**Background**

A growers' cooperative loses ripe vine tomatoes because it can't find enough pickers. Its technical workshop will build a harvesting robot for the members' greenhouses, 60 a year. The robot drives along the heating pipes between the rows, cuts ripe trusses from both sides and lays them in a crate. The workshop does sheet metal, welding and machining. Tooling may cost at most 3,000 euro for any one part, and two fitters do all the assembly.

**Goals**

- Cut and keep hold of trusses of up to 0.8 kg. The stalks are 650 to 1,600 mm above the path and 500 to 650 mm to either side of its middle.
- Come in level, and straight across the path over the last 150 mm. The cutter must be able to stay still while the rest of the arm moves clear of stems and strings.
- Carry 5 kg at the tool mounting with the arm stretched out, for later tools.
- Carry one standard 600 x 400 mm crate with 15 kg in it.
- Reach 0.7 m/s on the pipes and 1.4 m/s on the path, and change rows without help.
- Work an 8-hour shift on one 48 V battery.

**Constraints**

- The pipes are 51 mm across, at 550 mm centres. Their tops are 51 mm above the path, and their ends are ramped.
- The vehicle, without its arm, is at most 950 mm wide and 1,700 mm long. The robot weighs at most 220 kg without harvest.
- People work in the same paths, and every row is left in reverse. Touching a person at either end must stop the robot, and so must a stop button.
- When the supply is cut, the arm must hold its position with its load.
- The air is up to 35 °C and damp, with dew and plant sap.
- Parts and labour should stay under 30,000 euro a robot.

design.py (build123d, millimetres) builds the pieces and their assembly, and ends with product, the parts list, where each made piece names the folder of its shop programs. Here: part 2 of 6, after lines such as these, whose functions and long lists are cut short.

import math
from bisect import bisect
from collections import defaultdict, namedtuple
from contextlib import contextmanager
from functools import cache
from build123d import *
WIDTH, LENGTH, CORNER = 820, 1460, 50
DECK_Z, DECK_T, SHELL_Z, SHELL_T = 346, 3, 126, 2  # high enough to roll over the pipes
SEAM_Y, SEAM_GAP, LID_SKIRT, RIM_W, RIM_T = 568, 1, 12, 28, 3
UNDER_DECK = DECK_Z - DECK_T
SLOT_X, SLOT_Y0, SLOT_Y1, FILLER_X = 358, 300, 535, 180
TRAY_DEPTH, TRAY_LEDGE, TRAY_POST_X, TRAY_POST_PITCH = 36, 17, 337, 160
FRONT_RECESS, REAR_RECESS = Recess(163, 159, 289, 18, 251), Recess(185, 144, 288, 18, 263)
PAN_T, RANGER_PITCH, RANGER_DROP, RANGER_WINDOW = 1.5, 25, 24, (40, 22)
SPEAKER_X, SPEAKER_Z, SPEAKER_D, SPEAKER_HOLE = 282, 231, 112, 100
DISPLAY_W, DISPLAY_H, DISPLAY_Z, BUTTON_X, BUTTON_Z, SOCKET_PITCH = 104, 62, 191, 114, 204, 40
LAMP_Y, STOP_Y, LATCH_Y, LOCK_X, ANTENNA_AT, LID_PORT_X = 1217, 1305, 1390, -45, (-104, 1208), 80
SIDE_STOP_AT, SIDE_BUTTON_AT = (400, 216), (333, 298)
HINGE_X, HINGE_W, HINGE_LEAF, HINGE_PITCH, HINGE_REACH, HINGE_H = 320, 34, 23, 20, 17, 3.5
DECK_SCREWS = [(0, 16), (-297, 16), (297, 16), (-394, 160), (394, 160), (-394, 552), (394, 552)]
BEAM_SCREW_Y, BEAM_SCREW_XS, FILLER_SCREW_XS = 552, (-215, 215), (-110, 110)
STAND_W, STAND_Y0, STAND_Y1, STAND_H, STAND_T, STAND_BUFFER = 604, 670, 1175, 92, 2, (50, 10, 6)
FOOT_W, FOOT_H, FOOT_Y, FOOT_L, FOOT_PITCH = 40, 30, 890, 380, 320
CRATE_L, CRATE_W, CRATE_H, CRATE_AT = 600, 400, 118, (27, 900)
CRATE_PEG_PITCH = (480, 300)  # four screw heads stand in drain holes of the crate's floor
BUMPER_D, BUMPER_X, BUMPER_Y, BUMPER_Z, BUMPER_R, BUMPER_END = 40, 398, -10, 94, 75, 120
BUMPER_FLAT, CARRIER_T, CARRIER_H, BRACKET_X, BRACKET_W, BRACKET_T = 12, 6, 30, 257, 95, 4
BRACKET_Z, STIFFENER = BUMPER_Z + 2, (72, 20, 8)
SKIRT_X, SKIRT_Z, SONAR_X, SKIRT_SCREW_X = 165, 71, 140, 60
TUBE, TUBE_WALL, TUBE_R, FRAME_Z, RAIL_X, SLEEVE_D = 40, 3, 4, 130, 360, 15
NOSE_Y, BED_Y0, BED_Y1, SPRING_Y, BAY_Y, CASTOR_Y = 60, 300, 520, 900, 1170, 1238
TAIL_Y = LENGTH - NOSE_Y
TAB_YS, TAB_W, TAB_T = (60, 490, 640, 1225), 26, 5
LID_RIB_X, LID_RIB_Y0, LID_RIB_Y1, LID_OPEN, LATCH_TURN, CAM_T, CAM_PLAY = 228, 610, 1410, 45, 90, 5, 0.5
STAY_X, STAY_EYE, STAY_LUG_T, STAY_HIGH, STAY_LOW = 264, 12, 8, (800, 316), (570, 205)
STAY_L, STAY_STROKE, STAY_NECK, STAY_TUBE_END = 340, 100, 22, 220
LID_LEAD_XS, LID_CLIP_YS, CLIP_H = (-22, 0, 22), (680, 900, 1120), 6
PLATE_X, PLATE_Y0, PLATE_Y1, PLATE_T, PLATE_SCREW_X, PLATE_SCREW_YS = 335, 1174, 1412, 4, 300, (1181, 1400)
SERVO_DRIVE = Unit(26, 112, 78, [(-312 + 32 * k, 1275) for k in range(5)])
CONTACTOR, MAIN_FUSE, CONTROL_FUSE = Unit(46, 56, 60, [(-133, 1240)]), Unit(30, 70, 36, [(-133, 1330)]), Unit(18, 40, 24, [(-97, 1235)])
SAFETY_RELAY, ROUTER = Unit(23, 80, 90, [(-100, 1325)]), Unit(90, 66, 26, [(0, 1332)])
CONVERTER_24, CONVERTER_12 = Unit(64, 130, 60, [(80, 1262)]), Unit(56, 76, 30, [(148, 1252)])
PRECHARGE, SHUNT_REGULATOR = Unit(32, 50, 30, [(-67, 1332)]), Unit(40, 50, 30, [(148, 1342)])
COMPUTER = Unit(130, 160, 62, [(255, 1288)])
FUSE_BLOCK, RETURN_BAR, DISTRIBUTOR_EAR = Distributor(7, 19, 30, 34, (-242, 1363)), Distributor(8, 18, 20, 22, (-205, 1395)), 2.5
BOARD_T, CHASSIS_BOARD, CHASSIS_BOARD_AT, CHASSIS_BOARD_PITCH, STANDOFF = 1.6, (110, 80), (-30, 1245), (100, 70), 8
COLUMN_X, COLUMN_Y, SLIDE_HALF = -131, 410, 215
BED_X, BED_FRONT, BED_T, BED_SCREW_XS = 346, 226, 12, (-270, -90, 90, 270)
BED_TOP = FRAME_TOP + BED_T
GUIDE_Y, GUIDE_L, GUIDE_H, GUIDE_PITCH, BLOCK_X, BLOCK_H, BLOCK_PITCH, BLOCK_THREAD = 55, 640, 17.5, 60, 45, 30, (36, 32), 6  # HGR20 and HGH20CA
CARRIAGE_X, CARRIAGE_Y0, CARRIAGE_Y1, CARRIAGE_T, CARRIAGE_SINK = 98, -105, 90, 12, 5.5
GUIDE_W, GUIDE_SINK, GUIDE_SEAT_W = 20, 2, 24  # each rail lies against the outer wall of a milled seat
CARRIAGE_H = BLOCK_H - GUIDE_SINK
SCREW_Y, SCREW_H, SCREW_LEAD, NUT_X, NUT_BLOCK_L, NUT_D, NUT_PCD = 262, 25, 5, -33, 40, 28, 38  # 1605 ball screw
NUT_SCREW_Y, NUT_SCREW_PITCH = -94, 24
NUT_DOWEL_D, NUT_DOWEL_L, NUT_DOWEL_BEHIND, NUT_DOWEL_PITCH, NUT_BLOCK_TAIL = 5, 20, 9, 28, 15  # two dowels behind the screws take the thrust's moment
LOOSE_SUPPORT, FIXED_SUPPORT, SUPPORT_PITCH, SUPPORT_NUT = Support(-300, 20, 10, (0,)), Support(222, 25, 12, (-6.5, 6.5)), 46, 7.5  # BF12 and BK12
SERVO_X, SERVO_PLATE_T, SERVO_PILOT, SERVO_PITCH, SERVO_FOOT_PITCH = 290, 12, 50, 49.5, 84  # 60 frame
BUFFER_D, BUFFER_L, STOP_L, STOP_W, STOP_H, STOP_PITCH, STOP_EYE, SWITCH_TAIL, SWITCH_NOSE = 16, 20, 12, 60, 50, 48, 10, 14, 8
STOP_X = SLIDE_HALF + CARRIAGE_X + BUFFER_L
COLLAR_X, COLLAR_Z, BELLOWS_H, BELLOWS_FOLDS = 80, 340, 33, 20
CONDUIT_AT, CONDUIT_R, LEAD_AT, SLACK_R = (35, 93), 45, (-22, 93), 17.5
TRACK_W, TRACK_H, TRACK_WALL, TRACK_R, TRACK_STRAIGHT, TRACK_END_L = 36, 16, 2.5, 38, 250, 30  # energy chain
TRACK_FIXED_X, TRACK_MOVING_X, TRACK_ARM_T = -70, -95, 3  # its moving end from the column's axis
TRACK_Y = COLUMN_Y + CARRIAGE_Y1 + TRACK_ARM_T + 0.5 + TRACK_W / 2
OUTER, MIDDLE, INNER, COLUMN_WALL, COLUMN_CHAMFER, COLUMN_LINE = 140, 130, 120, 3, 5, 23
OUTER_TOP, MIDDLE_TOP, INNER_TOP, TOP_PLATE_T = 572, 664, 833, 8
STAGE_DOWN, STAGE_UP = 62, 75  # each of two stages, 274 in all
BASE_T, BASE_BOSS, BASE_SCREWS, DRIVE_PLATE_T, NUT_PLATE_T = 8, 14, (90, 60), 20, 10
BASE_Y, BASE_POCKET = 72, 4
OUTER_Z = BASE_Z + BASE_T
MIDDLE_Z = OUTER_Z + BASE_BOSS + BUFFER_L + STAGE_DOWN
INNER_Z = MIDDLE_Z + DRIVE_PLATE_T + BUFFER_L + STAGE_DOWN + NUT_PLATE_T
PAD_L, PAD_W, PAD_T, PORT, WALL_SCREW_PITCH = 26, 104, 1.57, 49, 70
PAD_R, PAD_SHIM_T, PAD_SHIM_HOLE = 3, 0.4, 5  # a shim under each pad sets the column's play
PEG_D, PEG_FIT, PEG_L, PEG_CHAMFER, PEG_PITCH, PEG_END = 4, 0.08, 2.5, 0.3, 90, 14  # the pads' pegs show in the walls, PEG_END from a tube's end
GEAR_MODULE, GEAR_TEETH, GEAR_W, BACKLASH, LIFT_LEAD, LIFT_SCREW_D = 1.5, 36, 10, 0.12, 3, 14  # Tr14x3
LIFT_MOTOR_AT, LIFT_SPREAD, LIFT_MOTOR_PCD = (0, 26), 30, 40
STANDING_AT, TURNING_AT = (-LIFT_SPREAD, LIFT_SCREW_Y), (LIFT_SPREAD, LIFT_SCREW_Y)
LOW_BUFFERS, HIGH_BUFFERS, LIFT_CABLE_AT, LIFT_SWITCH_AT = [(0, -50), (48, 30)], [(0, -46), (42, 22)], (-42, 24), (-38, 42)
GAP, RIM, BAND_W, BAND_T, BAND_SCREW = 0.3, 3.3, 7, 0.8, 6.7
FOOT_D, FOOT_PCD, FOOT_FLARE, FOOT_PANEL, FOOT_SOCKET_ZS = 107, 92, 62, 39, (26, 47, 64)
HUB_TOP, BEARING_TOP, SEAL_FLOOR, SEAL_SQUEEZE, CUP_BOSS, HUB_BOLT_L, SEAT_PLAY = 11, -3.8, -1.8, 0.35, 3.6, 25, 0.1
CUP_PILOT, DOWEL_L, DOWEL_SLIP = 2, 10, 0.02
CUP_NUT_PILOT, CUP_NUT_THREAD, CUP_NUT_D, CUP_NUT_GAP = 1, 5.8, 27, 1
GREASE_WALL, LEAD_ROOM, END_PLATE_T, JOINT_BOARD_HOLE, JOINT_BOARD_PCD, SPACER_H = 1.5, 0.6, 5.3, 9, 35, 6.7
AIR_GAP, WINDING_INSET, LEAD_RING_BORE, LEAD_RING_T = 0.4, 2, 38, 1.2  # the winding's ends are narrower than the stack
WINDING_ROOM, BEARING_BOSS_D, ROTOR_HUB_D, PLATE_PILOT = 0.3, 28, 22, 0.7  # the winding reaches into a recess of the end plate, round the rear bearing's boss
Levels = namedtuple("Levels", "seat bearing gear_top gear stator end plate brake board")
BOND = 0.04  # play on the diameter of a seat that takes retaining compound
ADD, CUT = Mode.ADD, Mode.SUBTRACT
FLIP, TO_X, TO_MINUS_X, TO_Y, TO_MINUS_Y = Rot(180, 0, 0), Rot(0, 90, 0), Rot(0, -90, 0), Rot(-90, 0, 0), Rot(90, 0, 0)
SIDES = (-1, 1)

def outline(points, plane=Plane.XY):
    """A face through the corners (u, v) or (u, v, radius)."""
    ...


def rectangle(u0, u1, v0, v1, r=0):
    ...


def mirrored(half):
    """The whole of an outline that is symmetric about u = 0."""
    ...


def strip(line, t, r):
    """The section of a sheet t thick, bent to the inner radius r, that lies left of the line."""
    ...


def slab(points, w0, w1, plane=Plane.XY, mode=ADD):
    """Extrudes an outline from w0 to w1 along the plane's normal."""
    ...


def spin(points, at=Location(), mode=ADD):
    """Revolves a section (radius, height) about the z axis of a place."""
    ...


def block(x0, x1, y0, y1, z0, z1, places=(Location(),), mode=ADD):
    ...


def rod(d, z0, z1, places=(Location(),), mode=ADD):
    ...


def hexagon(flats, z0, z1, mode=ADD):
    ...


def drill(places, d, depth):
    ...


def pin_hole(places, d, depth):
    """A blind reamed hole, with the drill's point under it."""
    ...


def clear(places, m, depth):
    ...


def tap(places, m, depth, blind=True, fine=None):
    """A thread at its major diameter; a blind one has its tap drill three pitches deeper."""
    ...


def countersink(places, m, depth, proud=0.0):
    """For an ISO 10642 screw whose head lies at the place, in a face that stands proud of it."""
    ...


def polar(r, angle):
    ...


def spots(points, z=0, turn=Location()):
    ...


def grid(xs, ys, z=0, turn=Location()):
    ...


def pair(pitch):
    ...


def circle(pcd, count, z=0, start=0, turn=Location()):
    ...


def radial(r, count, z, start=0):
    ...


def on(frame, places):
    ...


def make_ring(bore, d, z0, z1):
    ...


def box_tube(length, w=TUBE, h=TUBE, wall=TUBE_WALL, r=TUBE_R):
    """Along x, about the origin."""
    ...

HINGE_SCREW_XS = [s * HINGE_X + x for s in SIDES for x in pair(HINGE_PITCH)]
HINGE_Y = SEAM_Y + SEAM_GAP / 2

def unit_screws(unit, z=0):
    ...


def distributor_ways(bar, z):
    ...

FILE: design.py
def distributor_screws(bar, z=0):
    return grid(pair(bar.ways * bar.pitch + 12), [0], z)


def make_distributor(bar):
    """A covered bus bar on two screw ears, with one terminal for each wire."""
    length = bar.ways * bar.pitch
    with BuildPart() as case:
        slab(rectangle(*pair(length), *pair(bar.w), 2), 0, bar.h)
        block(*pair(length + 22), -9, 9, 0, DISTRIBUTOR_EAR)
        clear(distributor_screws(bar, DISTRIBUTOR_EAR), 4, DISTRIBUTOR_EAR)
        rod(13, 0, 8, distributor_ways(bar, bar.h))
    return case.part


DISTRIBUTORS = {"Fuse block": FUSE_BLOCK, "Return bar": RETURN_BAR}
UNITS = {"Servo drive": SERVO_DRIVE, "Contactor": CONTACTOR, "Main fuse": MAIN_FUSE, "Control fuse": CONTROL_FUSE, "Safety relay": SAFETY_RELAY, "Precharge module": PRECHARGE,
         "Router": ROUTER, "Converter 24 V": CONVERTER_24, "Shunt regulator": SHUNT_REGULATOR, "Converter 12 V": CONVERTER_12, "Computer": COMPUTER}
CHASSIS_BOARD_HOLES = grid(pair(CHASSIS_BOARD_PITCH[0]), pair(CHASSIS_BOARD_PITCH[1]))


def make_electrics_plate():
    """y from the tail member."""
    here = Pos(0, -TAIL_Y, PLATE_T)
    with BuildPart() as plate:
        slab(rectangle(-PLATE_X, PLATE_X, PLATE_Y0 - TAIL_Y, PLATE_Y1 - TAIL_Y, 5), 0, PLATE_T)
        clear(on(here, grid(pair(2 * PLATE_SCREW_X), PLATE_SCREW_YS)), 6, PLATE_T)
        tap([here * Pos(*at) * hole for unit in UNITS.values() for at in unit.places for hole in unit_screws(unit)], 4, PLATE_T, False)
        tap([here * Pos(*bar.at) * hole for bar in DISTRIBUTORS.values() for hole in distributor_screws(bar)], 4, PLATE_T, False)
        drill(on(here * Pos(*CHASSIS_BOARD_AT), CHASSIS_BOARD_HOLES), 4.2, PLATE_T)
    return plate.part


def make_chassis_board():
    with BuildPart() as board:
        slab(rectangle(*pair(CHASSIS_BOARD[0]), *pair(CHASSIS_BOARD[1])), 0, BOARD_T)
        drill(on(Pos(0, 0, BOARD_T), CHASSIS_BOARD_HOLES), 3.2, BOARD_T)
    return board.part


# ---------------------------------------------------------------- shell, deck and lid: y from the end face
REAR_L, REAR_TOP = LENGTH - SEAM_Y - SEAM_GAP, UNDER_DECK - LID_SKIRT
REAR = Pos(0, LENGTH, 0) * Rot(0, 0, 180)


def wrap(length, inset, t, z0, z1):
    """A band round one end of the body."""
    x = WIDTH / 2 - inset
    slab(strip([(-x, length), (-x, inset), (x, inset), (x, length)], t, CORNER - inset - t), z0, z1)


def window(recess):
    block(-recess.half, recess.half, 0, SHELL_T, recess.z0, recess.z1, mode=CUT)


def on_left_wall(y, z):
    return Pos(-WIDTH / 2, y, z) * TO_MINUS_X


def on_end_wall(x, z, depth=0):
    return Pos(x, depth, z) * TO_MINUS_Y


def make_front_shell():
    with BuildPart() as shell:
        wrap(SEAM_Y, 0, SHELL_T, SHELL_Z, UNDER_DECK)
        window(FRONT_RECESS)
        drill([on_left_wall(*SIDE_STOP_AT), on_left_wall(*SIDE_BUTTON_AT)], 22.4, SHELL_T)  # IEC 60947 panel hole
    return shell.part


def make_rear_shell():
    with BuildPart() as shell:
        wrap(REAR_L, 0, SHELL_T, SHELL_Z, REAR_TOP)
        window(REAR_RECESS)
        drill([on_end_wall(s * SPEAKER_X, SPEAKER_Z) for s in SIDES], SPEAKER_HOLE + 0.5, SHELL_T)
    return shell.part


def make_front_rim():
    with BuildPart() as rim:
        wrap(SEAM_Y, SHELL_T, RIM_W, -RIM_T, 0)
        tap(spots(DECK_SCREWS), 3, RIM_T, False)
    return rim.part


def make_rear_rim():
    with BuildPart() as rim:
        wrap(REAR_L, SHELL_T, RIM_W, -RIM_T, 0)
    return rim.part


def make_shell_tab():
    with BuildPart() as tab:
        end = WIDTH / 2 - SHELL_T - RAIL_X
        slab([(-12, -TAB_W / 2, 5), (end, -TAB_W / 2), (end, TAB_W / 2), (-12, TAB_W / 2, 5)], -TAB_T, 0)
        clear([Location()], 6, TAB_T)
    return tab.part


def ranger_screws(recess):
    return [on_end_wall(x, recess.sensor_z + RANGER_DROP * (1 if recess is FRONT_RECESS else -1), recess.depth) for x in pair(RANGER_PITCH)]


def recess_pan(recess):
    """Four walls folded forward from a back, which meet the shell behind its window."""
    t, x, z0, z1, y = PAN_T, recess.half + PAN_T, recess.z0 - PAN_T, recess.z1 + PAN_T, recess.depth + PAN_T
    slab(strip([(x, SHELL_T), (x, y), (-x, y), (-x, SHELL_T)], t, t), z0 + 2 * t, z1 - 2 * t)
    slab(strip([(SHELL_T, z0), (y, z0), (y, z1), (SHELL_T, z1)], t, t), 2 * t - x, x - 2 * t, Plane.YZ)
    w, h = RANGER_WINDOW
    slab(rectangle(*pair(w), recess.sensor_z - h / 2, recess.sensor_z + h / 2, 2), -y, -recess.depth, Plane.XZ, CUT)
    clear(ranger_screws(recess), 3, t)


def make_front_recess():
    with BuildPart() as pan:
        recess_pan(FRONT_RECESS)
    return pan.part


SOCKET_SCREWS = grid(pair(SOCKET_PITCH), [0])


def make_rear_recess():
    y = REAR_RECESS.depth
    with BuildPart() as pan:
        recess_pan(REAR_RECESS)
        drill([on_end_wall(s * BUTTON_X, BUTTON_Z, y) for s in SIDES], 22.4, PAN_T)
        clear(on(on_end_wall(BUTTON_X, BUTTON_Z, y), SOCKET_SCREWS), 3, PAN_T)
        block(*pair(DISPLAY_W - 8), y, y + PAN_T, DISPLAY_Z - DISPLAY_H / 2 + 4, DISPLAY_Z + DISPLAY_H / 2 - 4, mode=CUT)
    return pan.part


def make_front_deck():
    x = WIDTH / 2
    with BuildPart() as deck:
        slab(mirrored([(x, 0, CORNER), (x, SEAM_Y), (FILLER_X, SEAM_Y), (FILLER_X, SLOT_Y1), (SLOT_X, SLOT_Y1), (SLOT_X, SLOT_Y0)]), -DECK_T, 0)
        block(*pair(HINGE_W + 1), -HINGE_LEAF - 0.5, 0, -DECK_T, 0, grid(pair(2 * HINGE_X), [HINGE_Y]), CUT)
        countersink(spots(DECK_SCREWS) + grid(BEAM_SCREW_XS, [BEAM_SCREW_Y]), 3, DECK_T)
    return deck.part


def make_hinge_packer():
    """Stands on the beam in a notch of the deck, so that the deck comes off with the lid on its hinges"""
    with BuildPart() as packer:
        slab(rectangle(*pair(HINGE_W), SEAM_GAP / 2, HINGE_LEAF, 1), -DECK_T, 0)
        clear(grid(pair(HINGE_PITCH), [HINGE_REACH]), 3, DECK_T)
    return packer.part


def make_deck_filler():
    with BuildPart() as filler:
        slab(rectangle(1 - FILLER_X, FILLER_X - 1, SLOT_Y1 - BEAM_SCREW_Y, SEAM_Y - BEAM_SCREW_Y, 1), -DECK_T, 0)
        countersink(grid(FILLER_SCREW_XS, [0]), 3, DECK_T)
    return filler.part


SLOT_Y, SLOT_HALF = (SLOT_Y0 + SLOT_Y1) / 2, (SLOT_Y1 - SLOT_Y0) / 2
TRAY_POSTS, TRAY_POST_L = grid(pair(2 * TRAY_POST_X), pair(TRAY_POST_PITCH)), UNDER_DECK - TRAY_DEPTH - BED_TOP


def make_bellows_tray():
    """Carries the bellows on two ledges; it stands on four posts, so that the deck slides off forward by itself"""
    t, x, y, z = SHELL_T, SLOT_X + SHELL_T, SLOT_HALF + SHELL_T, -TRAY_DEPTH
    with BuildPart() as tray:
        slab(strip([(-x, -1), (-x, z), (x, z), (x, -1)], t, t), 2 * t - y, y - 2 * t, Plane.XZ)
        slab(strip([(-y, -1), (-y, z), (y, z), (y, -1)], t, t), 2 * t - x, x - 2 * t, Plane.YZ)
        slab(rectangle(*pair(2 * TRAY_POST_X - 22), *pair(2 * (SLOT_HALF - TRAY_LEDGE)), 5), z, z + t, mode=CUT)
        clear(on(Pos(0, 0, z + t), TRAY_POSTS), 6, t)
    return tray.part


def make_tray_post():
    with BuildPart() as post:
        hexagon(10, 0, TRAY_POST_L)
        rod(6, -10, 0)
        drill([Pos(0, 0, TRAY_POST_L)], 6, 12)
    return post.part


FOOT_SCREWS = grid([FOOT_W - 12], pair(FOOT_PITCH))
STAND_FEET = [Pos(STAND_W / 2, FOOT_Y, 0), Pos(STAND_T - STAND_W / 2, FOOT_Y, 0)]
LID_PORTS = grid(pair(2 * LID_PORT_X), [LAMP_Y])
LID_HINGE_HOLES = grid(HINGE_SCREW_XS, [HINGE_Y + HINGE_REACH])


def make_lid():
    here = REAR.inverse()
    with BuildPart() as lid:
        slab(mirrored([(WIDTH / 2, 0, CORNER), (WIDTH / 2, REAR_L)]), -DECK_T, 0)
        drill(on(here, grid([0], (LAMP_Y, STOP_Y, LATCH_Y))), 22.4, DECK_T)
        drill([here * Pos(*ANTENNA_AT)], 12.4, DECK_T)
        drill(on(here, LID_PORTS), 9, DECK_T)
        drill(on(here, LID_HINGE_HOLES), 4.2, DECK_T)
        clear([here * foot * hole for foot in STAND_FEET for hole in FOOT_SCREWS], 3, DECK_T)
    return lid.part


def make_lid_skirt():
    with BuildPart() as skirt:
        wrap(REAR_L, 0, SHELL_T, -LID_SKIRT, 0)
    return skirt.part


LID_RIB = (30, 20, 2, 2)


def make_lid_rib():
    with BuildPart() as rib:
        box_tube(LID_RIB_Y1 - LID_RIB_Y0, *LID_RIB)
    return rib.part


STAND_Y = (STAND_Y0 + STAND_Y1) / 2
CRATE_DRAINS = grid(pair(CRATE_PEG_PITCH[0]), pair(CRATE_PEG_PITCH[1]))


def make_crate_stand():
    t, x, y = STAND_T, STAND_W / 2, (STAND_Y1 - STAND_Y0) / 2
    with BuildPart() as stand:
        slab(strip([(x, 0), (x, STAND_H), (-x, STAND_H), (-x, 0)], t, t), 2 * t - y, y - 2 * t, Plane.XZ)
        slab(strip([(y, 0), (y, STAND_H), (-y, STAND_H), (-y, 0)], t, t), 2 * t - x, x - 2 * t, Plane.YZ)
        ends = [Location(), Rot(0, 0, 180)]
        block(-x, x, y - t, y, 0, STAND_H - 3 * t, ends)
        block(x - t, x, *pair(2 * (y - t - 0.4)), 0, STAND_H - 3 * t, ends)
        clear(on(Pos(CRATE_AT[0], CRATE_AT[1] - STAND_Y, STAND_H), CRATE_DRAINS), 4, t)
    return stand.part


def make_stand_foot():
    with BuildPart() as foot:
        slab(strip([(0, FOOT_H), (0, 0), (FOOT_W, 0)], 3, 3), *pair(FOOT_L), Plane.XZ)
        tap(on(Pos(0, 0, 3), FOOT_SCREWS), 3, 3, False)
    return foot.part

def make_stand_buffer():
    length, w, h = STAND_BUFFER
    with BuildPart() as buffer:
        slab([(0, 0), (w, 0), (w, h, 2), (0, h)], 0, length, Plane.YZ)
    return buffer.part


def make_crate():
    x, y, h, skin = CRATE_L / 2, CRATE_W / 2, CRATE_H, 9
    long_walls, short_walls = [Rot(0, 0, a) * Pos(0, y, 0) for a in (0, 180)], [Rot(0, 0, a) * Pos(0, x, 0) for a in (90, 270)]
    with BuildPart() as crate:
        slab(rectangle(skin - x, x - skin, skin - y, y - skin, 12), 0, h)
        for z, inset in ((0, 1), (h - 20, 0), (h - 4, 0)):
            slab(rectangle(inset - x, x - inset, inset - y, y - inset, 20), z, z + 4)
        block(-1.2, 1.2, -skin - 1, -1.5, 2, h - 2, [w * Pos(s * u, 0, 0) for w in long_walls for s in SIDES for u in (55, 110, 165, 220, 262, 276)]
              + [w * Pos(s * u, 0, 0) for w in short_walls for s in SIDES for u in (60, 115, 162, 176)])
        for u0, u1, z in ((-262, -55, 50), (55, 165, 50), (-55, 55, 12)):
            block(u0, u1, -skin - 1, -4, z, z + 2.5, long_walls)
        slab(rectangle(skin + 2.5 - x, x - skin - 2.5, skin + 2.5 - y, y - skin - 2.5, 10), 4, h, mode=CUT)
        vents = lambda us: [Pos(u + 9 * k, 0, z + 9.5 * j) for u in us for k in range(-2, 3) for z in (14, 60) for j in range(4)]
        card_holes = [Pos(u, 0, z) for u in (176, 252) for z in (20, 86)]
        block(-2.2, 2.2, -skin - 4, -skin + 1, -2.8, 2.8, [w * v for w in long_walls for v in vents((-241, -192, -137, -82, 82, 137)) + card_holes] + [w * v for w in short_walls for v in vents((-87, 87))], CUT)
        block(-7, 7, -1.5, 1.5, 0, 4, grid(range(-216, 217, 24), range(-150, 151, 60)), CUT)
        block(-2.2, 2.2, -7, 7, 0, 4, grid((-270, -258, 258, 270), range(-160, 161, 40)), CUT)
        drill(on(Pos(0, 0, 4), CRATE_DRAINS), 9, 4)
        block(-45, 45, -skin - 4, -skin + 1, 64, 92, short_walls, CUT)
    return crate.part


# ---------------------------------------------------------------- bumper and controls
CARRIER_X, CARRIER_Y, CARRIER_R = BUMPER_X - BUMPER_FLAT, BUMPER_Y + BUMPER_FLAT, BUMPER_R - BUMPER_FLAT


def make_bumper_carrier():
    with BuildPart() as carrier:
        slab(strip([(-CARRIER_X, BUMPER_END), (-CARRIER_X, CARRIER_Y), (CARRIER_X, CARRIER_Y), (CARRIER_X, BUMPER_END)], CARRIER_T, CARRIER_R - CARRIER_T), *pair(CARRIER_H))
    return carrier.part


def make_bumper():
    with BuildPart() as bumper:
        with BuildLine() as path:
            FilletPolyline((-BUMPER_X, BUMPER_END), (-BUMPER_X, BUMPER_Y), (BUMPER_X, BUMPER_Y), (BUMPER_X, BUMPER_END), radius=BUMPER_R)
        with BuildSketch(Plane((-BUMPER_X, BUMPER_END, 0), (1, 0, 0), (0, -1, 0))):
            Circle(BUMPER_D / 2)
            with Locations((BUMPER_FLAT + 10, 0)):
                Rectangle(20, BUMPER_D, mode=CUT)
            with Locations((-3, 0)):
                Circle(11, mode=CUT)
        sweep(path=path.line)
    return bumper.part


def make_bumper_bracket():
    t = BRACKET_T
    with BuildPart() as bracket:
        slab(strip([(CARRIER_Y + CARRIER_T, BRACKET_Z), (NOSE_Y - 22, BRACKET_Z), (NOSE_Y - 22, FRAME_Z - t), (NOSE_Y + 16, FRAME_Z - t)], t, t), *pair(BRACKET_W), Plane.YZ)
        clear(grid(pair(BRACKET_W - 30), [NOSE_Y], FRAME_Z), 6, t)
    return bracket.part


def make_bracket_stiffener():
    length, w, t = STIFFENER
    with BuildPart() as stiffener:
        block(*pair(length), 0, w, 0, t)
    return stiffener.part


def make_sensor_skirt():
    t, y = SHELL_T, NOSE_Y - 22
    with BuildPart() as skirt:
        slab(strip([(NOSE_Y + 14, FRAME_Z), (y, FRAME_Z), (y, SKIRT_Z), (NOSE_Y + 20, SKIRT_Z)], t, t), -SKIRT_X, SKIRT_X, Plane.YZ)
        block(*pair(2 * SONAR_X - 50), y + 12, NOSE_Y + 20, SKIRT_Z, SKIRT_Z + t, mode=CUT)
        clear(grid(pair(2 * SKIRT_SCREW_X), [NOSE_Y], FRAME_Z), 6, t)
        drill(grid(pair(2 * SONAR_X), [NOSE_Y + 2], SKIRT_Z + t), 18.4, t)
    return skirt.part


def panel_part(m, behind, face):
    """A part that goes through a panel on a thread; face is its section in front of the panel."""
    with BuildPart() as part:
        spin([(0, -behind), (m / 2, -behind), (m / 2, 0), *face])
    return part.part


def make_conduit_gland():
    with BuildPart() as gland:
        spin([(7.5, -9), (11, -9), (11, 0), (13.5, 0), (13.5, 5), (11.5, 5), (11.5, 14), (7.5, 14)])
    return gland.part


def make_sonar():
    return panel_part(18, 34, [(12, 0), (12, 4), (9, 4), (9, 10), (0, 10)])


def make_stop_button():
    return panel_part(22, 38, [(14.5, 0), (14.5, 12), (10, 12), (10, 20), (20, 20), (20, 30, 3), (0, 33)])


def make_power_button():
    return panel_part(22, 26, [(18, 0), (18, 0.6), (14.5, 0.6), (14, 3), (9.5, 3), (9.5, 2), (0, 2)])


def make_reset_button():
    return panel_part(22, 26, [(14, 0), (14, 8, 2), (0, 8)])


def make_lamp_base():
    return panel_part(22, 16, [(25, 0), (25, 20), (0, 20)])


def make_lamp_lens():
    return make_ring(0, 49, 20, 54)


def make_lamp_top():
    with BuildPart() as top:
        spin([(0, 54), (25, 54), (25, 86, 3), (20, 86), (20, 84), (0, 84)])
    return top.part


def make_antenna():
    return panel_part(12, 12, [(15, 0), (15, 6), (5, 16), (3, 45), (1.2, 47), (1.2, 80), (3.5, 82), (3.5, 102), (1.2, 104), (1.2, 148), (2.2, 149), (2.2, 158), (0, 158)])


def make_speaker():
    return panel_part(SPEAKER_HOLE, 30, [(SPEAKER_D / 2, 0), (SPEAKER_D / 2, 2), (SPEAKER_D / 2 - 3, 3), (SPEAKER_D / 2 - 4, 2), (0, 4)])


def make_charge_socket():
    with BuildPart() as socket:
        rod(22, -24, 0)
        slab(mirrored([(15, -16, 4), (17, -7), (25, -5, 3), (25, 5, 3), (17, 7), (15, 16, 4)]), 0, 3)
        slab(rectangle(-13, 13, -12, 12, 3), 3, 9)
        clear(on(Pos(0, 0, 3), SOCKET_SCREWS), 3, 3)
    return socket.part


def make_display():
    x, y = DISPLAY_W / 2 - 4.2, DISPLAY_H / 2 - 4.2
    with BuildPart() as display:
        slab(rectangle(*pair(DISPLAY_W), *pair(DISPLAY_H), 4), 0, 3)
        block(-36, 36, -18, 18, 2.4, 3, mode=CUT)
        block(-x, x, -y, y, -16, 0)
        block(x - 4, x - 1.5, -7, 7, -16, -0.5, [Location(), Rot(0, 0, 180)], CUT)
        for s in SIDES:
            slab([(s * x, -PAN_T), (s * (x + 0.7), -PAN_T), (s * x, -PAN_T - 5)], -6, 6, Plane.XZ)
    return display.part


RANGER_THREADS = grid(pair(RANGER_PITCH), [RANGER_DROP])


def make_range_sensor():
    with BuildPart() as sensor:
        block(-23, 23, -14, RANGER_DROP + 5, -14, 0)
        slab(rectangle(*pair(RANGER_WINDOW[0] - 1), *pair(RANGER_WINDOW[1] - 1), 1.5), 0, 1)
        slab(rectangle(-18, 18, -6, 6, 6), 0, 2.5)
        drill(RANGER_THREADS, 3, 8)
    return sensor.part


LATCH_DROP = DECK_Z - REAR_TOP + RIM_T + CAM_PLAY
LATCH_END = Pos(0, 0, 0.2 - LATCH_DROP - CAM_T) * FLIP


def make_latch_housing():
    with BuildPart() as housing:
        slab(rectangle(-75, 75, -20, 20, 20), 0, 4)
        rod(22, -12, 0)
        rod(14.1, -12, 4, mode=CUT)
    return housing.part


def make_latch_handle():
    with BuildPart() as handle:
        slab(rectangle(-72, 56, -13, 13, 13), 4.05, 8)
        rod(18, 8, 12, grid((0, LOCK_X), [0]))
        block(-4.5, 4.5, -1, 1, 9, 12, [Pos(LOCK_X, 0)], CUT)
        block(-0.3, 0.3, -13, 13, 7, 8, [Pos(-33, 0)], CUT)
        rod(14, -LATCH_DROP, 8)
        block(-4, 4, -4, 4, LATCH_END.position.Z, -LATCH_DROP)
        drill([LATCH_END], 5, 10)
    return handle.part


def make_latch_key():
    with BuildPart() as key:
        slab(mirrored([(4.5, 9), (4.5, 17), (11, 22, 4), (11, 38, 9)]), -1, 1, Plane.XZ)
        rod(5, -1, 1, [Pos(0, 0, 33) * TO_Y], CUT)
    return key.part


def make_latch_cam():
    with BuildPart() as cam:
        slab(rectangle(-10, 10, -12, LENGTH - LATCH_Y - RIM_W + 8, 6), -CAM_T, 0)
        block(-4.1, 4.1, -4.1, 4.1, -CAM_T, 0, mode=CUT)
    return cam.part


def make_blanking_plug():
    with BuildPart() as plug:
        spin([(0, -DECK_T - 2), (4.2, -DECK_T - 2), (5, -DECK_T), (4.5, -DECK_T), (4.5, 0), (6, 0), (5.5, 1), (0, 1.2)])
    return plug.part


def make_frame_lug():
    """x rearward from the gas spring's pin, y up"""
    x, y = BED_Y1 + TUBE / 2 - STAY_LOW[0], FRAME_Z + TUBE / 2 - STAY_LOW[1]
    with BuildPart() as lug:
        slab([(x, y - 14), (x + 26, y - 14, 10), (16, 13, 12), (-12, 13, 12), (x, y + 14)], *pair(STAY_LUG_T))
        tap([Pos(0, 0, STAY_LUG_T / 2)], 6, STAY_LUG_T, False)
    return lug.part


def make_lid_lug():
    """x rearward from the gas spring's pin, y up"""
    top = UNDER_DECK - STAY_HIGH[1]
    with BuildPart() as lug:
        slab([(-13, top), (-13, -13, 12), (10, -13, 12), (46, top - 4), (46, top)], *pair(STAY_LUG_T))
        tap([Pos(0, 0, STAY_LUG_T / 2)], 6, STAY_LUG_T, False)
    return lug.part


def stay_eye():
    rod(16, *pair(STAY_EYE - 0.4), [TO_X])
    rod(8.05, *pair(STAY_EYE), [TO_X], CUT)


def make_gas_spring_tube():
    with BuildPart() as tube:
        rod(8, 6, STAY_NECK)
        rod(18, STAY_NECK, STAY_TUBE_END)
        rod(15.1, STAY_TUBE_END - STAY_STROKE - 30, STAY_TUBE_END - 20, mode=CUT)
        rod(8.1, STAY_TUBE_END - 20, STAY_TUBE_END, mode=CUT)
        stay_eye()
    return tube.part


def make_gas_spring_rod():
    piston = STAY_L - STAY_TUBE_END + 20
    with BuildPart() as plunger:
        rod(8, 6, piston)
        rod(15, piston, piston + 8)
        stay_eye()
    return plunger.part


HINGE_SCREWS = grid(pair(HINGE_PITCH), [HINGE_REACH], 2.5)


def make_hinge_leaf(pin):
    """The leaf with the two outer knuckles and the pin, or that with the middle one."""
    axis = [Pos(0, 0, HINGE_H) * TO_X]
    with BuildPart() as leaf:
        slab(rectangle(*pair(HINGE_W), 3.8, HINGE_LEAF, 2), 0, 2.5)
        for x0, x1 in ((-HINGE_W / 2 + 2, -7), (7, HINGE_W / 2 - 2)) if pin else ((-6.8, 6.8),):
            rod(6.6, x0, x1, axis)
            block(x0, x1, 1, 5, 0.5, 2.5)
        rod(3, -7, 7, axis) if pin else rod(3.1, -7, 7, axis, CUT)
        countersink(HINGE_SCREWS, 3, 2.5)
    return leaf.part


def make_cable_clip():
    with BuildPart() as clip:
        block(-6, 6, -7, 7, 0, 11)
        rod(6.5, -6, 6, [Pos(0, 0, CLIP_H) * TO_X], CUT)
    return clip.part


# ---------------------------------------------------------------- cross slide
GUIDE_SCREW_XS = [GUIDE_PITCH * k for k in range(-5, 6)]
BLOCKS = grid(pair(2 * BLOCK_X), pair(2 * GUIDE_Y))
BLOCK_SCREWS = grid(pair(BLOCK_PITCH[0]), pair(BLOCK_PITCH[1]))
SUPPORT_SCREWS = grid([s.x + x for s in (LOOSE_SUPPORT, FIXED_SUPPORT) for x in s.rows], pair(SUPPORT_PITCH))
STOP_SCREWS, SERVO_FOOT_SCREWS = grid([STOP_L / 2], pair(STOP_PITCH)), grid([-SERVO_PLATE_T / 2], pair(SERVO_FOOT_PITCH))
STOPS = [Pos(0, COLUMN_Y) * Rot(0, 0, a) * Pos(STOP_X, 0) for a in (180, 0)]
SERVO_SCREWS = grid(pair(SERVO_PITCH), pair(SERVO_PITCH))
NUT_SCREWS = [Pos(*polar(NUT_PCD / 2, a)) for a in (45, 135, 225, 315)]
BASE_HOLES = grid(pair(2 * BASE_SCREWS[0]), pair(2 * BASE_SCREWS[1]))
TRACK_END_SCREWS = grid([TRACK_END_L / 2], pair(TRACK_W / 2))
TRACK_ARM_SCREWS = grid([TRACK_END_L / 2 + x for x in pair(16)], [0], -CARRIAGE_T / 2, TO_Y)
NUT_BLOCK_HOLES = grid([NUT_X + x for x in pair(NUT_SCREW_PITCH)], [NUT_SCREW_Y])
NUT_DOWELS = grid([NUT_X + x for x in pair(NUT_DOWEL_PITCH)], [NUT_SCREW_Y + NUT_DOWEL_BEHIND])


def make_slide_bed():
    """y from the column's axis, z from the top face."""
    here, front, back, notch = Pos(0, -COLUMN_Y), BED_FRONT - 16 - COLUMN_Y, BED_Y1 + 18 - COLUMN_Y, SERVO_X - SERVO_PLATE_T
    with BuildPart() as bed:
        slab([(-BED_X, front, 6), (SERVO_X, front, 3), (SERVO_X, SCREW_Y + 54 - COLUMN_Y, 4), (BED_X, SCREW_Y + 54 - COLUMN_Y, 6), (BED_X, back, 6), (-BED_X, back, 6)], -BED_T, 0)
        slab(rectangle(notch - 5, SERVO_X + 10, SCREW_Y - 34.5 - COLUMN_Y, SCREW_Y + 34.5 - COLUMN_Y, 4), -BED_T, 0, mode=CUT)
        for x in (-200, 0, 200):
            slab(rectangle(x - 85, x + 85, -30, 30, 12), -BED_T, 0, mode=CUT)
        block(-BED_X, BED_X, GUIDE_Y + GUIDE_W / 2 - GUIDE_SEAT_W, GUIDE_Y + GUIDE_W / 2, -GUIDE_SINK, 0, [Location(), Rot(0, 0, 180)], CUT)
        countersink(on(here, grid(BED_SCREW_XS, (BED_Y0, BED_Y1))), 6, BED_T)
        tap(grid(GUIDE_SCREW_XS, pair(2 * GUIDE_Y), -GUIDE_SINK), 5, BED_T - GUIDE_SINK, False)
        tap(on(here * Pos(TRACK_FIXED_X, TRACK_Y), TRACK_END_SCREWS), 3, BED_T, False)
        tap([here * at * hole for at in STOPS for hole in STOP_SCREWS] + on(here * Pos(SERVO_X, SCREW_Y), SERVO_FOOT_SCREWS), 5, BED_T, False)
        tap(on(here * Pos(0, SCREW_Y), SUPPORT_SCREWS) + on(here * Pos(0, SLOT_Y), TRAY_POSTS), 6, BED_T, False)
    return bed.part


def make_guide_rail():
    with BuildPart() as rail:
        slab(mirrored([(GUIDE_W / 2, 0), (GUIDE_W / 2, 7), (7.5, 9.5), (7.5, 12), (GUIDE_W / 2, 14), (GUIDE_W / 2, GUIDE_H)]), *pair(GUIDE_L), Plane.YZ)
        drill(grid(GUIDE_SCREW_XS, [0], GUIDE_H), 9.5, 8.5)
        drill(grid(GUIDE_SCREW_XS, [0], GUIDE_H), 6, GUIDE_H)
    return rail.part


def make_guide_block():
    with BuildPart() as runner:
        block(-25, 25, -22, 22, 4.6, BLOCK_H)
        block(-38.5, 38.5, -21, 21, 4.6, BLOCK_H - 1)
        slab(mirrored([(10.05, 0), (10.05, 7.02), (7.55, 9.52), (7.55, 11.98), (10.05, 13.98), (10.05, GUIDE_H + 0.05)]), -40, 40, Plane.YZ, CUT)
        drill(on(Pos(0, 0, BLOCK_H), BLOCK_SCREWS), 5, BLOCK_THREAD)
    return runner.part


def make_carriage():
    with BuildPart() as carriage:
        slab(rectangle(-CARRIAGE_X, CARRIAGE_X, CARRIAGE_Y0, CARRIAGE_Y1, 6), -CARRIAGE_T, 0)
        holes = [at * hole for at in BLOCKS for hole in BLOCK_SCREWS] + NUT_BLOCK_HOLES
        clear(holes, 5, CARRIAGE_T)
        drill(holes, 10, CARRIAGE_SINK)
        drill(NUT_DOWELS, NUT_DOWEL_D + DOWEL_SLIP, CARRIAGE_T)
        tap(BASE_HOLES, 6, CARRIAGE_T, False)
        tap(on(Pos(TRACK_MOVING_X, CARRIAGE_Y1), TRACK_ARM_SCREWS), 4, 9)
    return carriage.part


TRACK_RISE = 2 * TRACK_R - CARRIAGE_H - CARRIAGE_T


def make_track_arm():
    """Carries the energy chain's moving end; y from the carriage's rear edge, z from its top."""
    t, y = TRACK_ARM_T, TRACK_Y - COLUMN_Y - CARRIAGE_Y1
    with BuildPart() as arm:
        slab(strip([(t, -CARRIAGE_T), (t, TRACK_RISE - t), (y + TRACK_W / 2, TRACK_RISE - t)], t, t), 0, TRACK_END_L, Plane.YZ)
        clear(on(Pos(0, t), TRACK_ARM_SCREWS), 4, t)
        clear(on(Pos(0, y, TRACK_RISE), TRACK_END_SCREWS), 3, t)
    return arm.part


def make_track_end():
    """An end bracket of the energy chain, to which the cables are tied."""
    with BuildPart() as end:
        block(0, TRACK_END_L, *pair(TRACK_W), 0, TRACK_H)
        block(0, TRACK_END_L, *pair(TRACK_W - 2 * TRACK_WALL), TRACK_WALL, TRACK_H, mode=CUT)
        countersink(on(Pos(0, 0, TRACK_WALL), TRACK_END_SCREWS), 3, TRACK_WALL)
    return end.part


NUT_REACH, NUT_LEDGE = COLUMN_Y + NUT_SCREW_Y - SCREW_Y, CARRIAGE_H - SCREW_H


def make_nut_block():
    """The screw along z, x downward, y rearward."""
    with BuildPart() as holder:
        step = COLUMN_Y + CARRIAGE_Y0 - SCREW_Y - 7
        slab([(21, -24, 3), (21, NUT_REACH + NUT_BLOCK_TAIL, 3), (-NUT_LEDGE, NUT_REACH + NUT_BLOCK_TAIL), (-NUT_LEDGE, step - 6, 8.5), (-21, step - 6, 3), (-21, -24, 3)], *pair(NUT_BLOCK_L))
        drill([Pos(0, 0, -NUT_BLOCK_L / 2) * FLIP], NUT_D, NUT_BLOCK_L)
        tap(on(Pos(0, 0, -NUT_BLOCK_L / 2) * FLIP, NUT_SCREWS), 5, 12)
        tap([Pos(-NUT_LEDGE, NUT_REACH, z) * TO_MINUS_X for z in pair(NUT_SCREW_PITCH)], 5, 12)
        pin_hole([Pos(-NUT_LEDGE, NUT_REACH + NUT_DOWEL_BEHIND, z) * TO_MINUS_X for z in pair(NUT_DOWEL_PITCH)], NUT_DOWEL_D, NUT_DOWEL_L / 2 + 1)
    return holder.part


def make_ball_nut():
    with BuildPart() as nut:
        rod(48, -10, 0)
        block(20, 25, -25, 25, -10, 0, [Location(), Rot(0, 0, 180)], CUT)
        rod(NUT_D - 0.04, 0, 32)
        rod(16.1, -10, 32, mode=CUT)
        clear(NUT_SCREWS, 5, 10)
    return nut.part


COUPLING_X, SCREW_THREAD_END = SERVO_X - 32, FIXED_SUPPORT.x + FIXED_SUPPORT.l / 2 + SUPPORT_NUT


def make_ball_screw():
    with BuildPart() as screw:
        rod(16, LOOSE_SUPPORT.x + LOOSE_SUPPORT.l / 2, FIXED_SUPPORT.x - FIXED_SUPPORT.l / 2)
        rod(FIXED_SUPPORT.bore, 0, SCREW_THREAD_END)
        rod(LOOSE_SUPPORT.bore, LOOSE_SUPPORT.x - LOOSE_SUPPORT.l / 2, COUPLING_X - 2)
    return screw.part


def make_screw_support(s):
    """The screw along x."""
    with BuildPart() as support:
        slab(mirrored([(30, -SCREW_H), (30, 7.5), (17, 7.5), (17, 18)]), *pair(s.l), Plane.YZ)
        rod(19.1, *pair(s.l), [TO_X], CUT)
        clear(grid(s.rows, pair(SUPPORT_PITCH), 7.5), 6, SCREW_H + 7.5)
    return support.part


def make_support_ring(s):
    """What turns with the screw: inner rings, and at the fixed end the M12 x 1 locknut."""
    return make_ring(s.bore, 19, -s.l / 2, s.l / 2 + SUPPORT_NUT * (s is FIXED_SUPPORT))


def make_coupling():
    with BuildPart() as coupling:
        rod(28, -15, 15)
        rod(10, -15, 0, mode=CUT)
        rod(14, 0, 15, mode=CUT)
    return coupling.part


def make_servo_plate():
    """The screw along z, x downward, z = 0 at the motor's face."""
    with BuildPart() as plate:
        half = [(30, SCREW_H + 9, 2), (30, SCREW_H, 4.2), (49, SCREW_H), (49, SCREW_H - 22, 2), (31, SCREW_H - 22, 4.5), (31, -31, 5)]
        slab([(p[1], p[0], *p[2:]) for p in mirrored(half)], -SERVO_PLATE_T, 0)
        drill([Location()], SERVO_PILOT, SERVO_PLATE_T)
        tap(SERVO_SCREWS, 4, SERVO_PLATE_T, False)
        clear([Pos(SCREW_H - 22, y, -SERVO_PLATE_T / 2) * TO_MINUS_X for y in pair(SERVO_FOOT_PITCH)], 5, 22)
    return plate.part


def make_servo_case():
    with BuildPart() as case:
        slab(rectangle(-30, 30, -30, 30, 3), 0, 7)
        rod(58, 7, 82)
        block(-40, -28, -11, 11, 52, 78)
        rod(SERVO_PILOT - 0.04, -3, 0)
        rod(14.1, -3, 12, mode=CUT)
        clear(on(Pos(0, 0, 7), SERVO_SCREWS), 4, 7)
    return case.part


STOP_BUFFER, STOP_SWITCH = [Pos(0, y, CARRIAGE_H + CARRIAGE_T / 2) * TO_MINUS_X for y in (-STOP_EYE, STOP_EYE)]


def make_stop_block():
    with BuildPart() as stop:
        block(0, STOP_L, *pair(STOP_W), 0, STOP_H)
        clear(on(Pos(0, 0, STOP_H), STOP_SCREWS), 5, STOP_H)
        tap([STOP_BUFFER], 6, STOP_L, False)
        tap([STOP_SWITCH], 8, STOP_L, False, fine=1)
    return stop.part


def make_column_collar():
    """A hat that stands on the column's base and closes the slot between the bellows."""
    t, top, y0, y1 = SHELL_T, COLLAR_Z - OUTER_Z, SLOT_Y0 + 2 - COLUMN_Y, SLOT_Y1 - 2 - COLUMN_Y
    with BuildPart() as collar:
        x = COLLAR_X
        slab(strip([(CARRIAGE_X, t), (x, t), (x, top), (-x, top), (-x, t), (-CARRIAGE_X, t)], t, t), -y1, -y0, Plane.XZ)
        block(-100, 100, y0, -BASE_Y, 0, top - 28, mode=CUT)
        block(-100, 100, BASE_Y, y1, 0, top - 28, mode=CUT)
        slab(rectangle(*pair(OUTER + 1), *pair(OUTER + 1), 3), top - t, top, mode=CUT)
        drill([Pos(*CONDUIT_AT, top)], 22.4, t)
        drill([Pos(*LEAD_AT, top)], 12, t)
        clear(on(Pos(0, 0, t), BASE_HOLES), 6, t)
    return collar.part


def make_bellows(length):
    """Pleated fabric between two end frames; x from the fixed end."""
    pitch, t, half, h = (length - 4) / BELLOWS_FOLDS, 0.8, SLOT_HALF - 2, BELLOWS_H
    folds = [(2 + pitch * k / 2, h - 14 * (k % 2)) for k in range(2 * BELLOWS_FOLDS + 1)]
    with BuildPart() as bellows:
        slab(folds + [(x, z - t * math.hypot(1, 28 / pitch)) for x, z in reversed(folds)], -half, half, Plane.XZ)
        block(0, 2, -half, half, 2, h, [Location(), Pos(length - 2, 0, 0)])
        for y in (-half, half - t):
            slab([(2, 0), (length - 2, 0), *reversed(folds)], y, y + t, Plane.XZ)
    return bellows.part


# ---------------------------------------------------------------- column
def column_section(size):
    """A square with chamfered corners and two fine lines down each face."""
    h, u = size / 2, size / 2 - COLUMN_LINE
    side = [(h, COLUMN_CHAMFER - h), *[(h - depth, s * u + v) for s in SIDES for v, depth in ((-0.8, 0), (0, 0.6), (0.8, 0))], (h, h - COLUMN_CHAMFER)]
    return [p for turn in ((1, 0), (0, 1), (-1, 0), (0, -1)) for p in [(x * turn[0] - y * turn[1], x * turn[1] + y * turn[0]) for x, y in side]]


def octagon(size, chamfer):
    h = size / 2
    return mirrored([(h - chamfer, -h), (h, chamfer - h), (h, h - chamfer), (h - chamfer, h)])


def column_bore(size):
    """The top stage has solid corners for its screws."""
    return octagon(size - 2 * COLUMN_WALL, 24 if size == INNER else COLUMN_CHAMFER - 1.2)


def on_walls(size, us, z):
    return [Rot(0, 0, a) * Pos(size / 2, u, z) * TO_X for a in (0, 90, 180, 270) for u in us]


OUTER_L, MIDDLE_L, INNER_L = OUTER_TOP - OUTER_Z, MIDDLE_TOP - MIDDLE_Z, INNER_TOP - INNER_Z
CABLE_PORT = Pos(LIFT_CABLE_AT[0] + 10, OUTER / 2, BASE_BOSS + 9) * TO_Y
PORTS = grid(pair(2 * PORT), pair(2 * PORT))
FOOT_HOLES = circle(FOOT_PCD, 4, start=45)
PAD_OUTLINE, PEGS = rectangle(*pair(PAD_L), *pair(PAD_W), PAD_R), grid([0], pair(PEG_PITCH))


def column_tube(size, length):
    slab(column_section(size), 0, length)
    slab(column_bore(size), 0, length, mode=CUT)


def wall_screws(size, z):
    return on_walls(size, pair(WALL_SCREW_PITCH), z)


def peg_holes(size, *zs):
    return [at for z in zs for at in on_walls(size, pair(PEG_PITCH), z)]


def make_outer_tube():
    with BuildPart() as tube:
        column_tube(OUTER, OUTER_L)
        countersink(wall_screws(OUTER, BASE_BOSS / 2), 4, COLUMN_WALL)
        drill([CABLE_PORT], 12, COLUMN_WALL)
        drill(peg_holes(OUTER, OUTER_L - PEG_END), PEG_D, COLUMN_WALL)
    return tube.part


def make_middle_tube():
    with BuildPart() as tube:
        column_tube(MIDDLE, MIDDLE_L)
        countersink(wall_screws(MIDDLE, DRIVE_PLATE_T / 2), 4, COLUMN_WALL)
        drill(peg_holes(MIDDLE, PEG_END, MIDDLE_L - PEG_END), PEG_D, COLUMN_WALL)
    return tube.part


def make_inner_tube():
    with BuildPart() as tube:
        column_tube(INNER, INNER_L)
        tap(on(Pos(0, 0, INNER_L), PORTS) + on(FLIP, PORTS), 5, 14)
        pin_hole(peg_holes(INNER, PEG_END), PEG_D, PEG_L + 1)
    return tube.part


def make_guide_pad():
    """x along the column, z from the tube's wall; the pegs pass through the shim"""
    with BuildPart() as pad:
        slab(PAD_OUTLINE, PAD_SHIM_T, PAD_SHIM_T + PAD_T)
        rod(PEG_D + PEG_FIT, -PEG_L, PAD_SHIM_T, PEGS)
        chamfer(pad.edges().group_by(Axis.Z)[0], PEG_CHAMFER)
    return pad.part


def make_pad_shim():
    """Cut from shim stock of 0.05 to 0.75 in steps of 0.05; this is the middle grade. Opposite shims are picked to the
    anodised tubes and their pads, as measured, for 0.04 to 0.09 of play at the tightest place of the stroke"""
    with BuildPart() as shim:
        slab(PAD_OUTLINE, 0, PAD_SHIM_T)
        drill(on(Pos(0, 0, PAD_SHIM_T), PEGS), PAD_SHIM_HOLE, PAD_SHIM_T)
    return shim.part


def make_column_base():
    top = BASE_T + BASE_BOSS
    with BuildPart() as base:
        slab(rectangle(-CARRIAGE_X, CARRIAGE_X, -BASE_Y, BASE_Y, 6), 0, BASE_T)
        size = OUTER - 2 * COLUMN_WALL - 0.3
        slab(octagon(size, COLUMN_CHAMFER), BASE_T, top)
        clear(on(Pos(0, 0, BASE_T), BASE_HOLES), 6, BASE_T)
        tap(wall_screws(size, BASE_T + BASE_BOSS / 2), 4, 8)
        tap(spots(LOW_BUFFERS, top), 6, top, False)
        tap([Pos(*STANDING_AT, top)], 10, top, False)
        drill([Pos(*STANDING_AT, top)], 44, BASE_POCKET)
    return base.part


NUT_BEARING, SCREW_BEARING, LIFT_NUT_D = (25, 47, 12), (10, 30, 9), 20  # 6005 and 6200
LIFT_NUT_L, STOP_WASHER = 20, (6.6, 20, 3)
GEAR_GUARD_R, GEAR_GUARD_WALL, GEAR_GUARD_ARC, GEAR_GUARD_EAR = 29.3, 1.5, (45, 205), 3
GEAR_GUARD_SCREWS = spots([polar(35, a) for a in (60, 125)], 0, FLIP)
LIFT_MOTOR_SCREWS, FLANGE_NUT_SCREWS = circle(LIFT_MOTOR_PCD, 4, start=45), circle(30, 4, start=45)

def make_drive_plate():
    t, size = DRIVE_PLATE_T, MIDDLE - 2 * COLUMN_WALL - 0.3
    with BuildPart() as plate:
        slab(octagon(size, COLUMN_CHAMFER), 0, t)
        drill([Pos(*STANDING_AT, t)], NUT_BEARING[1] - 6, t)
        drill([Pos(*STANDING_AT) * FLIP], NUT_BEARING[1] + BOND, NUT_BEARING[2] + 2)
        drill([Pos(*TURNING_AT, t)], SCREW_BEARING[1] - 5, t)
        drill([Pos(*TURNING_AT, t)], SCREW_BEARING[1] + BOND, SCREW_BEARING[2] + 4)
        drill([Pos(*LIFT_MOTOR_AT, t)], 26, t)
        holes = on(Pos(*LIFT_MOTOR_AT) * FLIP, LIFT_MOTOR_SCREWS)
        clear(holes, 4, t)
        drill(holes, 8, 6)
        drill([Pos(*LIFT_CABLE_AT, t)], 11, t)
        tap(spots(HIGH_BUFFERS, t), 6, t, False)
        tap([Pos(*LIFT_SWITCH_AT, t)], 8, t, False, fine=1)
        tap(on(Pos(*LIFT_MOTOR_AT), GEAR_GUARD_SCREWS), 3, 7)
        tap(wall_screws(size, t / 2), 4, 8)
    return plate.part


def make_nut_plate():
    with BuildPart() as plate:
        slab(octagon(INNER, COLUMN_CHAMFER), 0, NUT_PLATE_T)
        for at, d in ((LIFT_MOTOR_AT, 54), (STANDING_AT, STOP_WASHER[1] + 2), (TURNING_AT, LIFT_NUT_D + 0.2), (LIFT_CABLE_AT, 16)):
            drill([Pos(*at, NUT_PLATE_T)], d, NUT_PLATE_T)
        countersink(on(FLIP, PORTS), 5, NUT_PLATE_T)
        tap(on(Pos(*TURNING_AT, NUT_PLATE_T), FLANGE_NUT_SCREWS), 4, NUT_PLATE_T, False)
    return plate.part


def make_top_plate():
    with BuildPart() as plate:
        slab(rectangle(*pair(OUTER), *pair(OUTER), 4), -TOP_PLATE_T, 0)
        countersink(PORTS, 5, TOP_PLATE_T)
        tap(FOOT_HOLES, 5, TOP_PLATE_T, False)
    return plate.part


def spur_teeth(z0, z1):
    """Involute teeth of 20 degrees, one of them on the x axis."""
    pitch_r, angle = GEAR_MODULE * GEAR_TEETH / 2, math.radians(20)
    base, root, tip = pitch_r * math.cos(angle), pitch_r - 1.25 * GEAR_MODULE, pitch_r + GEAR_MODULE
    involute = lambda r: math.tan(math.acos(base / r)) - math.acos(base / r)
    half = lambda r: math.degrees((math.pi * GEAR_MODULE / 2 - BACKLASH) / (2 * pitch_r) + involute(pitch_r) - involute(r))
    flank = [(root, half(base) + 0.8), *[(r, half(r)) for r in (root + 0.6, pitch_r, tip)]]
    edges = []
    for k in range(GEAR_TEETH):
        middle, step = 360 * k / GEAR_TEETH, 360 / GEAR_TEETH
        up, down = [polar(r, middle - a) for r, a in flank], [polar(r, middle + a) for r, a in reversed(flank)]
        edges += [Edge.make_line(*up[:2]), Edge.make_three_point_arc(*up[1:]), Edge.make_three_point_arc(up[3], polar(tip, middle), down[0]),
                  Edge.make_three_point_arc(*down[:3]), Edge.make_line(*down[2:]), Edge.make_line(down[3], polar(root, middle + step - flank[0][1]))]
    extrude(Pos(0, 0, z0) * Face(Wire(edges)), amount=z1 - z0, dir=(0, 0, 1))


GEAR_TOP, GEAR_HUB = -2, 6  # below the drive plate
NUT_GEAR_TOP = NUT_BEARING[2] + 3.5
GEAR_SET_SCREW = Pos(11, 0, GEAR_TOP - GEAR_W - GEAR_HUB / 2) * TO_X


def lift_gear_section(nut=False):
    """The turned blank, without its toothed rim."""
    z0, z1, root = GEAR_TOP - GEAR_W, GEAR_TOP, GEAR_MODULE * (GEAR_TEETH / 2 - 2)
    if nut:
        r, top, bore, floor = (NUT_BEARING[0] - BOND) / 2, NUT_GEAR_TOP, LIFT_NUT_D / 2 + 0.1, z0 + LIFT_NUT_L + 1
        return [(bore, z0 + 0.5), (bore + 0.5, z0), (root, z0), (root, z1), (19, z1), (19, 0.5), (15, 0.5), (15, 2), (r, 2), (r, top - 0.5), (r - 0.5, top), (LIFT_SCREW_D / 2 + 0.5, top), (LIFT_SCREW_D / 2 + 0.5, floor), (bore, floor)]
    return [(5, z0 - GEAR_HUB + 0.5), (5.5, z0 - GEAR_HUB), (11, z0 - GEAR_HUB), (11, z0), (root, z0), (root, z1), (7.5, z1), (7.5, 7), (5.5, 7), (5, 6.5)]


def make_lift_gear():
    with BuildPart() as gear:
        spin(lift_gear_section())
        spur_teeth(GEAR_TOP - GEAR_W, GEAR_TOP)
        rod(10, GEAR_TOP - GEAR_W, GEAR_TOP, mode=CUT)
        tap([GEAR_SET_SCREW], 4, 8, False)
    return gear.part


def make_nut_gear():
    with BuildPart() as gear:
        spur_teeth(GEAR_TOP - GEAR_W, GEAR_TOP)
        rod(30, GEAR_TOP - GEAR_W, GEAR_TOP, mode=CUT)
        spin(lift_gear_section(True))
        tap(on(Pos(0, 0, GEAR_TOP - GEAR_W) * FLIP, FLANGE_NUT_SCREWS), 4, 6)
    return gear.part


def flatted_end(z0, z1):
    rod(9.98, z0, z1)
    block(4.5, 6, -5, 5, z0, z0 + 8, mode=CUT)


def make_gear_guard():
    """Keeps the spiral cable out of the pinion; z from the drive plate's underside"""
    r, t, low = GEAR_GUARD_R, GEAR_GUARD_WALL, GEAR_TOP - GEAR_W - 1
    with BuildPart() as guard:
        section = [(r, 0), (r + t, 0), (r + t, low - t), (13, low - t), (13, low), (r, low)]
        revolve(Rot(0, 0, GEAR_GUARD_ARC[0]) * outline(section, Plane.XZ), axis=Axis.Z, revolution_arc=GEAR_GUARD_ARC[1] - GEAR_GUARD_ARC[0])
        rod(10.4, 0, GEAR_GUARD_EAR, GEAR_GUARD_SCREWS)
        drill([at * Pos(0, 0, GEAR_GUARD_EAR) for at in GEAR_GUARD_SCREWS], 3.6, GEAR_GUARD_EAR)
    return guard.part


# A washer on the top of each screw meets its nut at full stroke; the ends lie within the thread's 10.5 root
STANDING_TOP = BASE_POCKET + BUFFER_L + STAGE_DOWN + NUT_GEAR_TOP + STAGE_UP
TURNING_TOP = DRIVE_PLATE_T + BUFFER_L + STAGE_DOWN + LIFT_NUT_L + STAGE_UP


def make_standing_screw():
    with BuildPart() as screw:
        rod(LIFT_SCREW_D, 0, STANDING_TOP)
        rod(10, -15, 0)
        drill([Pos(0, 0, STANDING_TOP)], 6, 16)
    return screw.part


def make_turning_screw():
    """The thread's end bears on the bearing's inner ring."""
    with BuildPart() as screw:
        shoulder = DRIVE_PLATE_T - 4
        rod(LIFT_SCREW_D, shoulder, TURNING_TOP)
        flatted_end(GEAR_TOP - GEAR_W - GEAR_HUB, 7)
        rod(SCREW_BEARING[0] - BOND, 7, shoulder)
        drill([Pos(0, 0, TURNING_TOP)], 6, 16)
    return screw.part


def make_flange_nut():
    with BuildPart() as nut:
        rod(38, -5, 0)
        rod(LIFT_NUT_D, 0, LIFT_NUT_L)
        rod(LIFT_SCREW_D + 0.1, -5, LIFT_NUT_L, mode=CUT)
        clear(FLANGE_NUT_SCREWS, 4, 5)
    return nut.part


def make_lift_motor_case():
    with BuildPart() as case:
        spin([(5.05, -3), (12.98, -3), (12.98, 0), (25, 0), (25, 48), (24, 48), (24, 122), (25, 122), (25, 152, 3), (0, 152), (0, 12), (5.05, 12)])
        drill(on(FLIP, LIFT_MOTOR_SCREWS), 4, 9)
    return case.part


def make_lift_motor_shaft():
    with BuildPart() as shaft:
        flatted_end(GEAR_TOP - GEAR_W - GEAR_HUB - DRIVE_PLATE_T, 11.9)
    return shaft.part


# ---------------------------------------------------------------- joint modules
def levels(s):
    """The seat's diameter, and the heights at which the parts of a module end."""
    bearing = BEARING_TOP - s.bearing[2]
    gear = bearing - CUP_BOSS - s.cup_l
    stator = gear - GREASE_WALL
    end = stator - s.stator_l + s.sink - LEAD_ROOM - 0.7
    brake = end - END_PLATE_T - s.brake_l
    return Levels(s.d - 7, bearing, gear + s.gear_w, gear, stator, end, end - END_PLATE_T, brake, brake - SPACER_H)


def band_screws(s, z):
    return radial(s.d / 2 - BAND_T - 0.15, 6, z)


def cup_nut_top(s):
    return levels(s).bearing - CUP_BOSS + CUP_NUT_PILOT


def hub_floor(s):
    return cup_nut_top(s) - CUP_NUT_THREAD + HUB_BOLT_L


def stack_ends(s):
    """Where the stator's iron and the rotor's magnets end."""
    return [levels(s).stator - s.stator_l / 2 + z for z in pair(s.rotor_l)]


def housing_end(s):
    """Where the end plate lies on the motor housing; its pilot stays clear of the stack."""
    return min(levels(s).end, stack_ends(s)[0] - WINDING_ROOM - PLATE_PILOT)


def recess_d(s):
    return s.stator - 2 * (WINDING_INSET - WINDING_ROOM)


def recess_floor(s):
    return levels(s).stator - s.stator_l - WINDING_ROOM


def phase_holes(card, z=0):
    """Over the winding, in line with the holes of the board, which lies face down."""
    return spots([(x, -y) for x, y in card.phases], z)


def link_screws(s, z):
    return circle(levels(s).seat - 20, 6, z, 30)


def cup_dowels(s, z, turn=Location()):
    """Between hub and flexspline."""
    return circle(s.dowel_pcd, 3, z, 30, turn)


def spline_dowels(s, z, turn=Location()):
    """Between gear housing and circular spline."""
    return circle(s.pcd, 2, z, 0, turn)


def link_dowels(s, z):
    """Between the hub of a bending joint and its link."""
    return circle(levels(s).seat - 20, 2, z, 133)
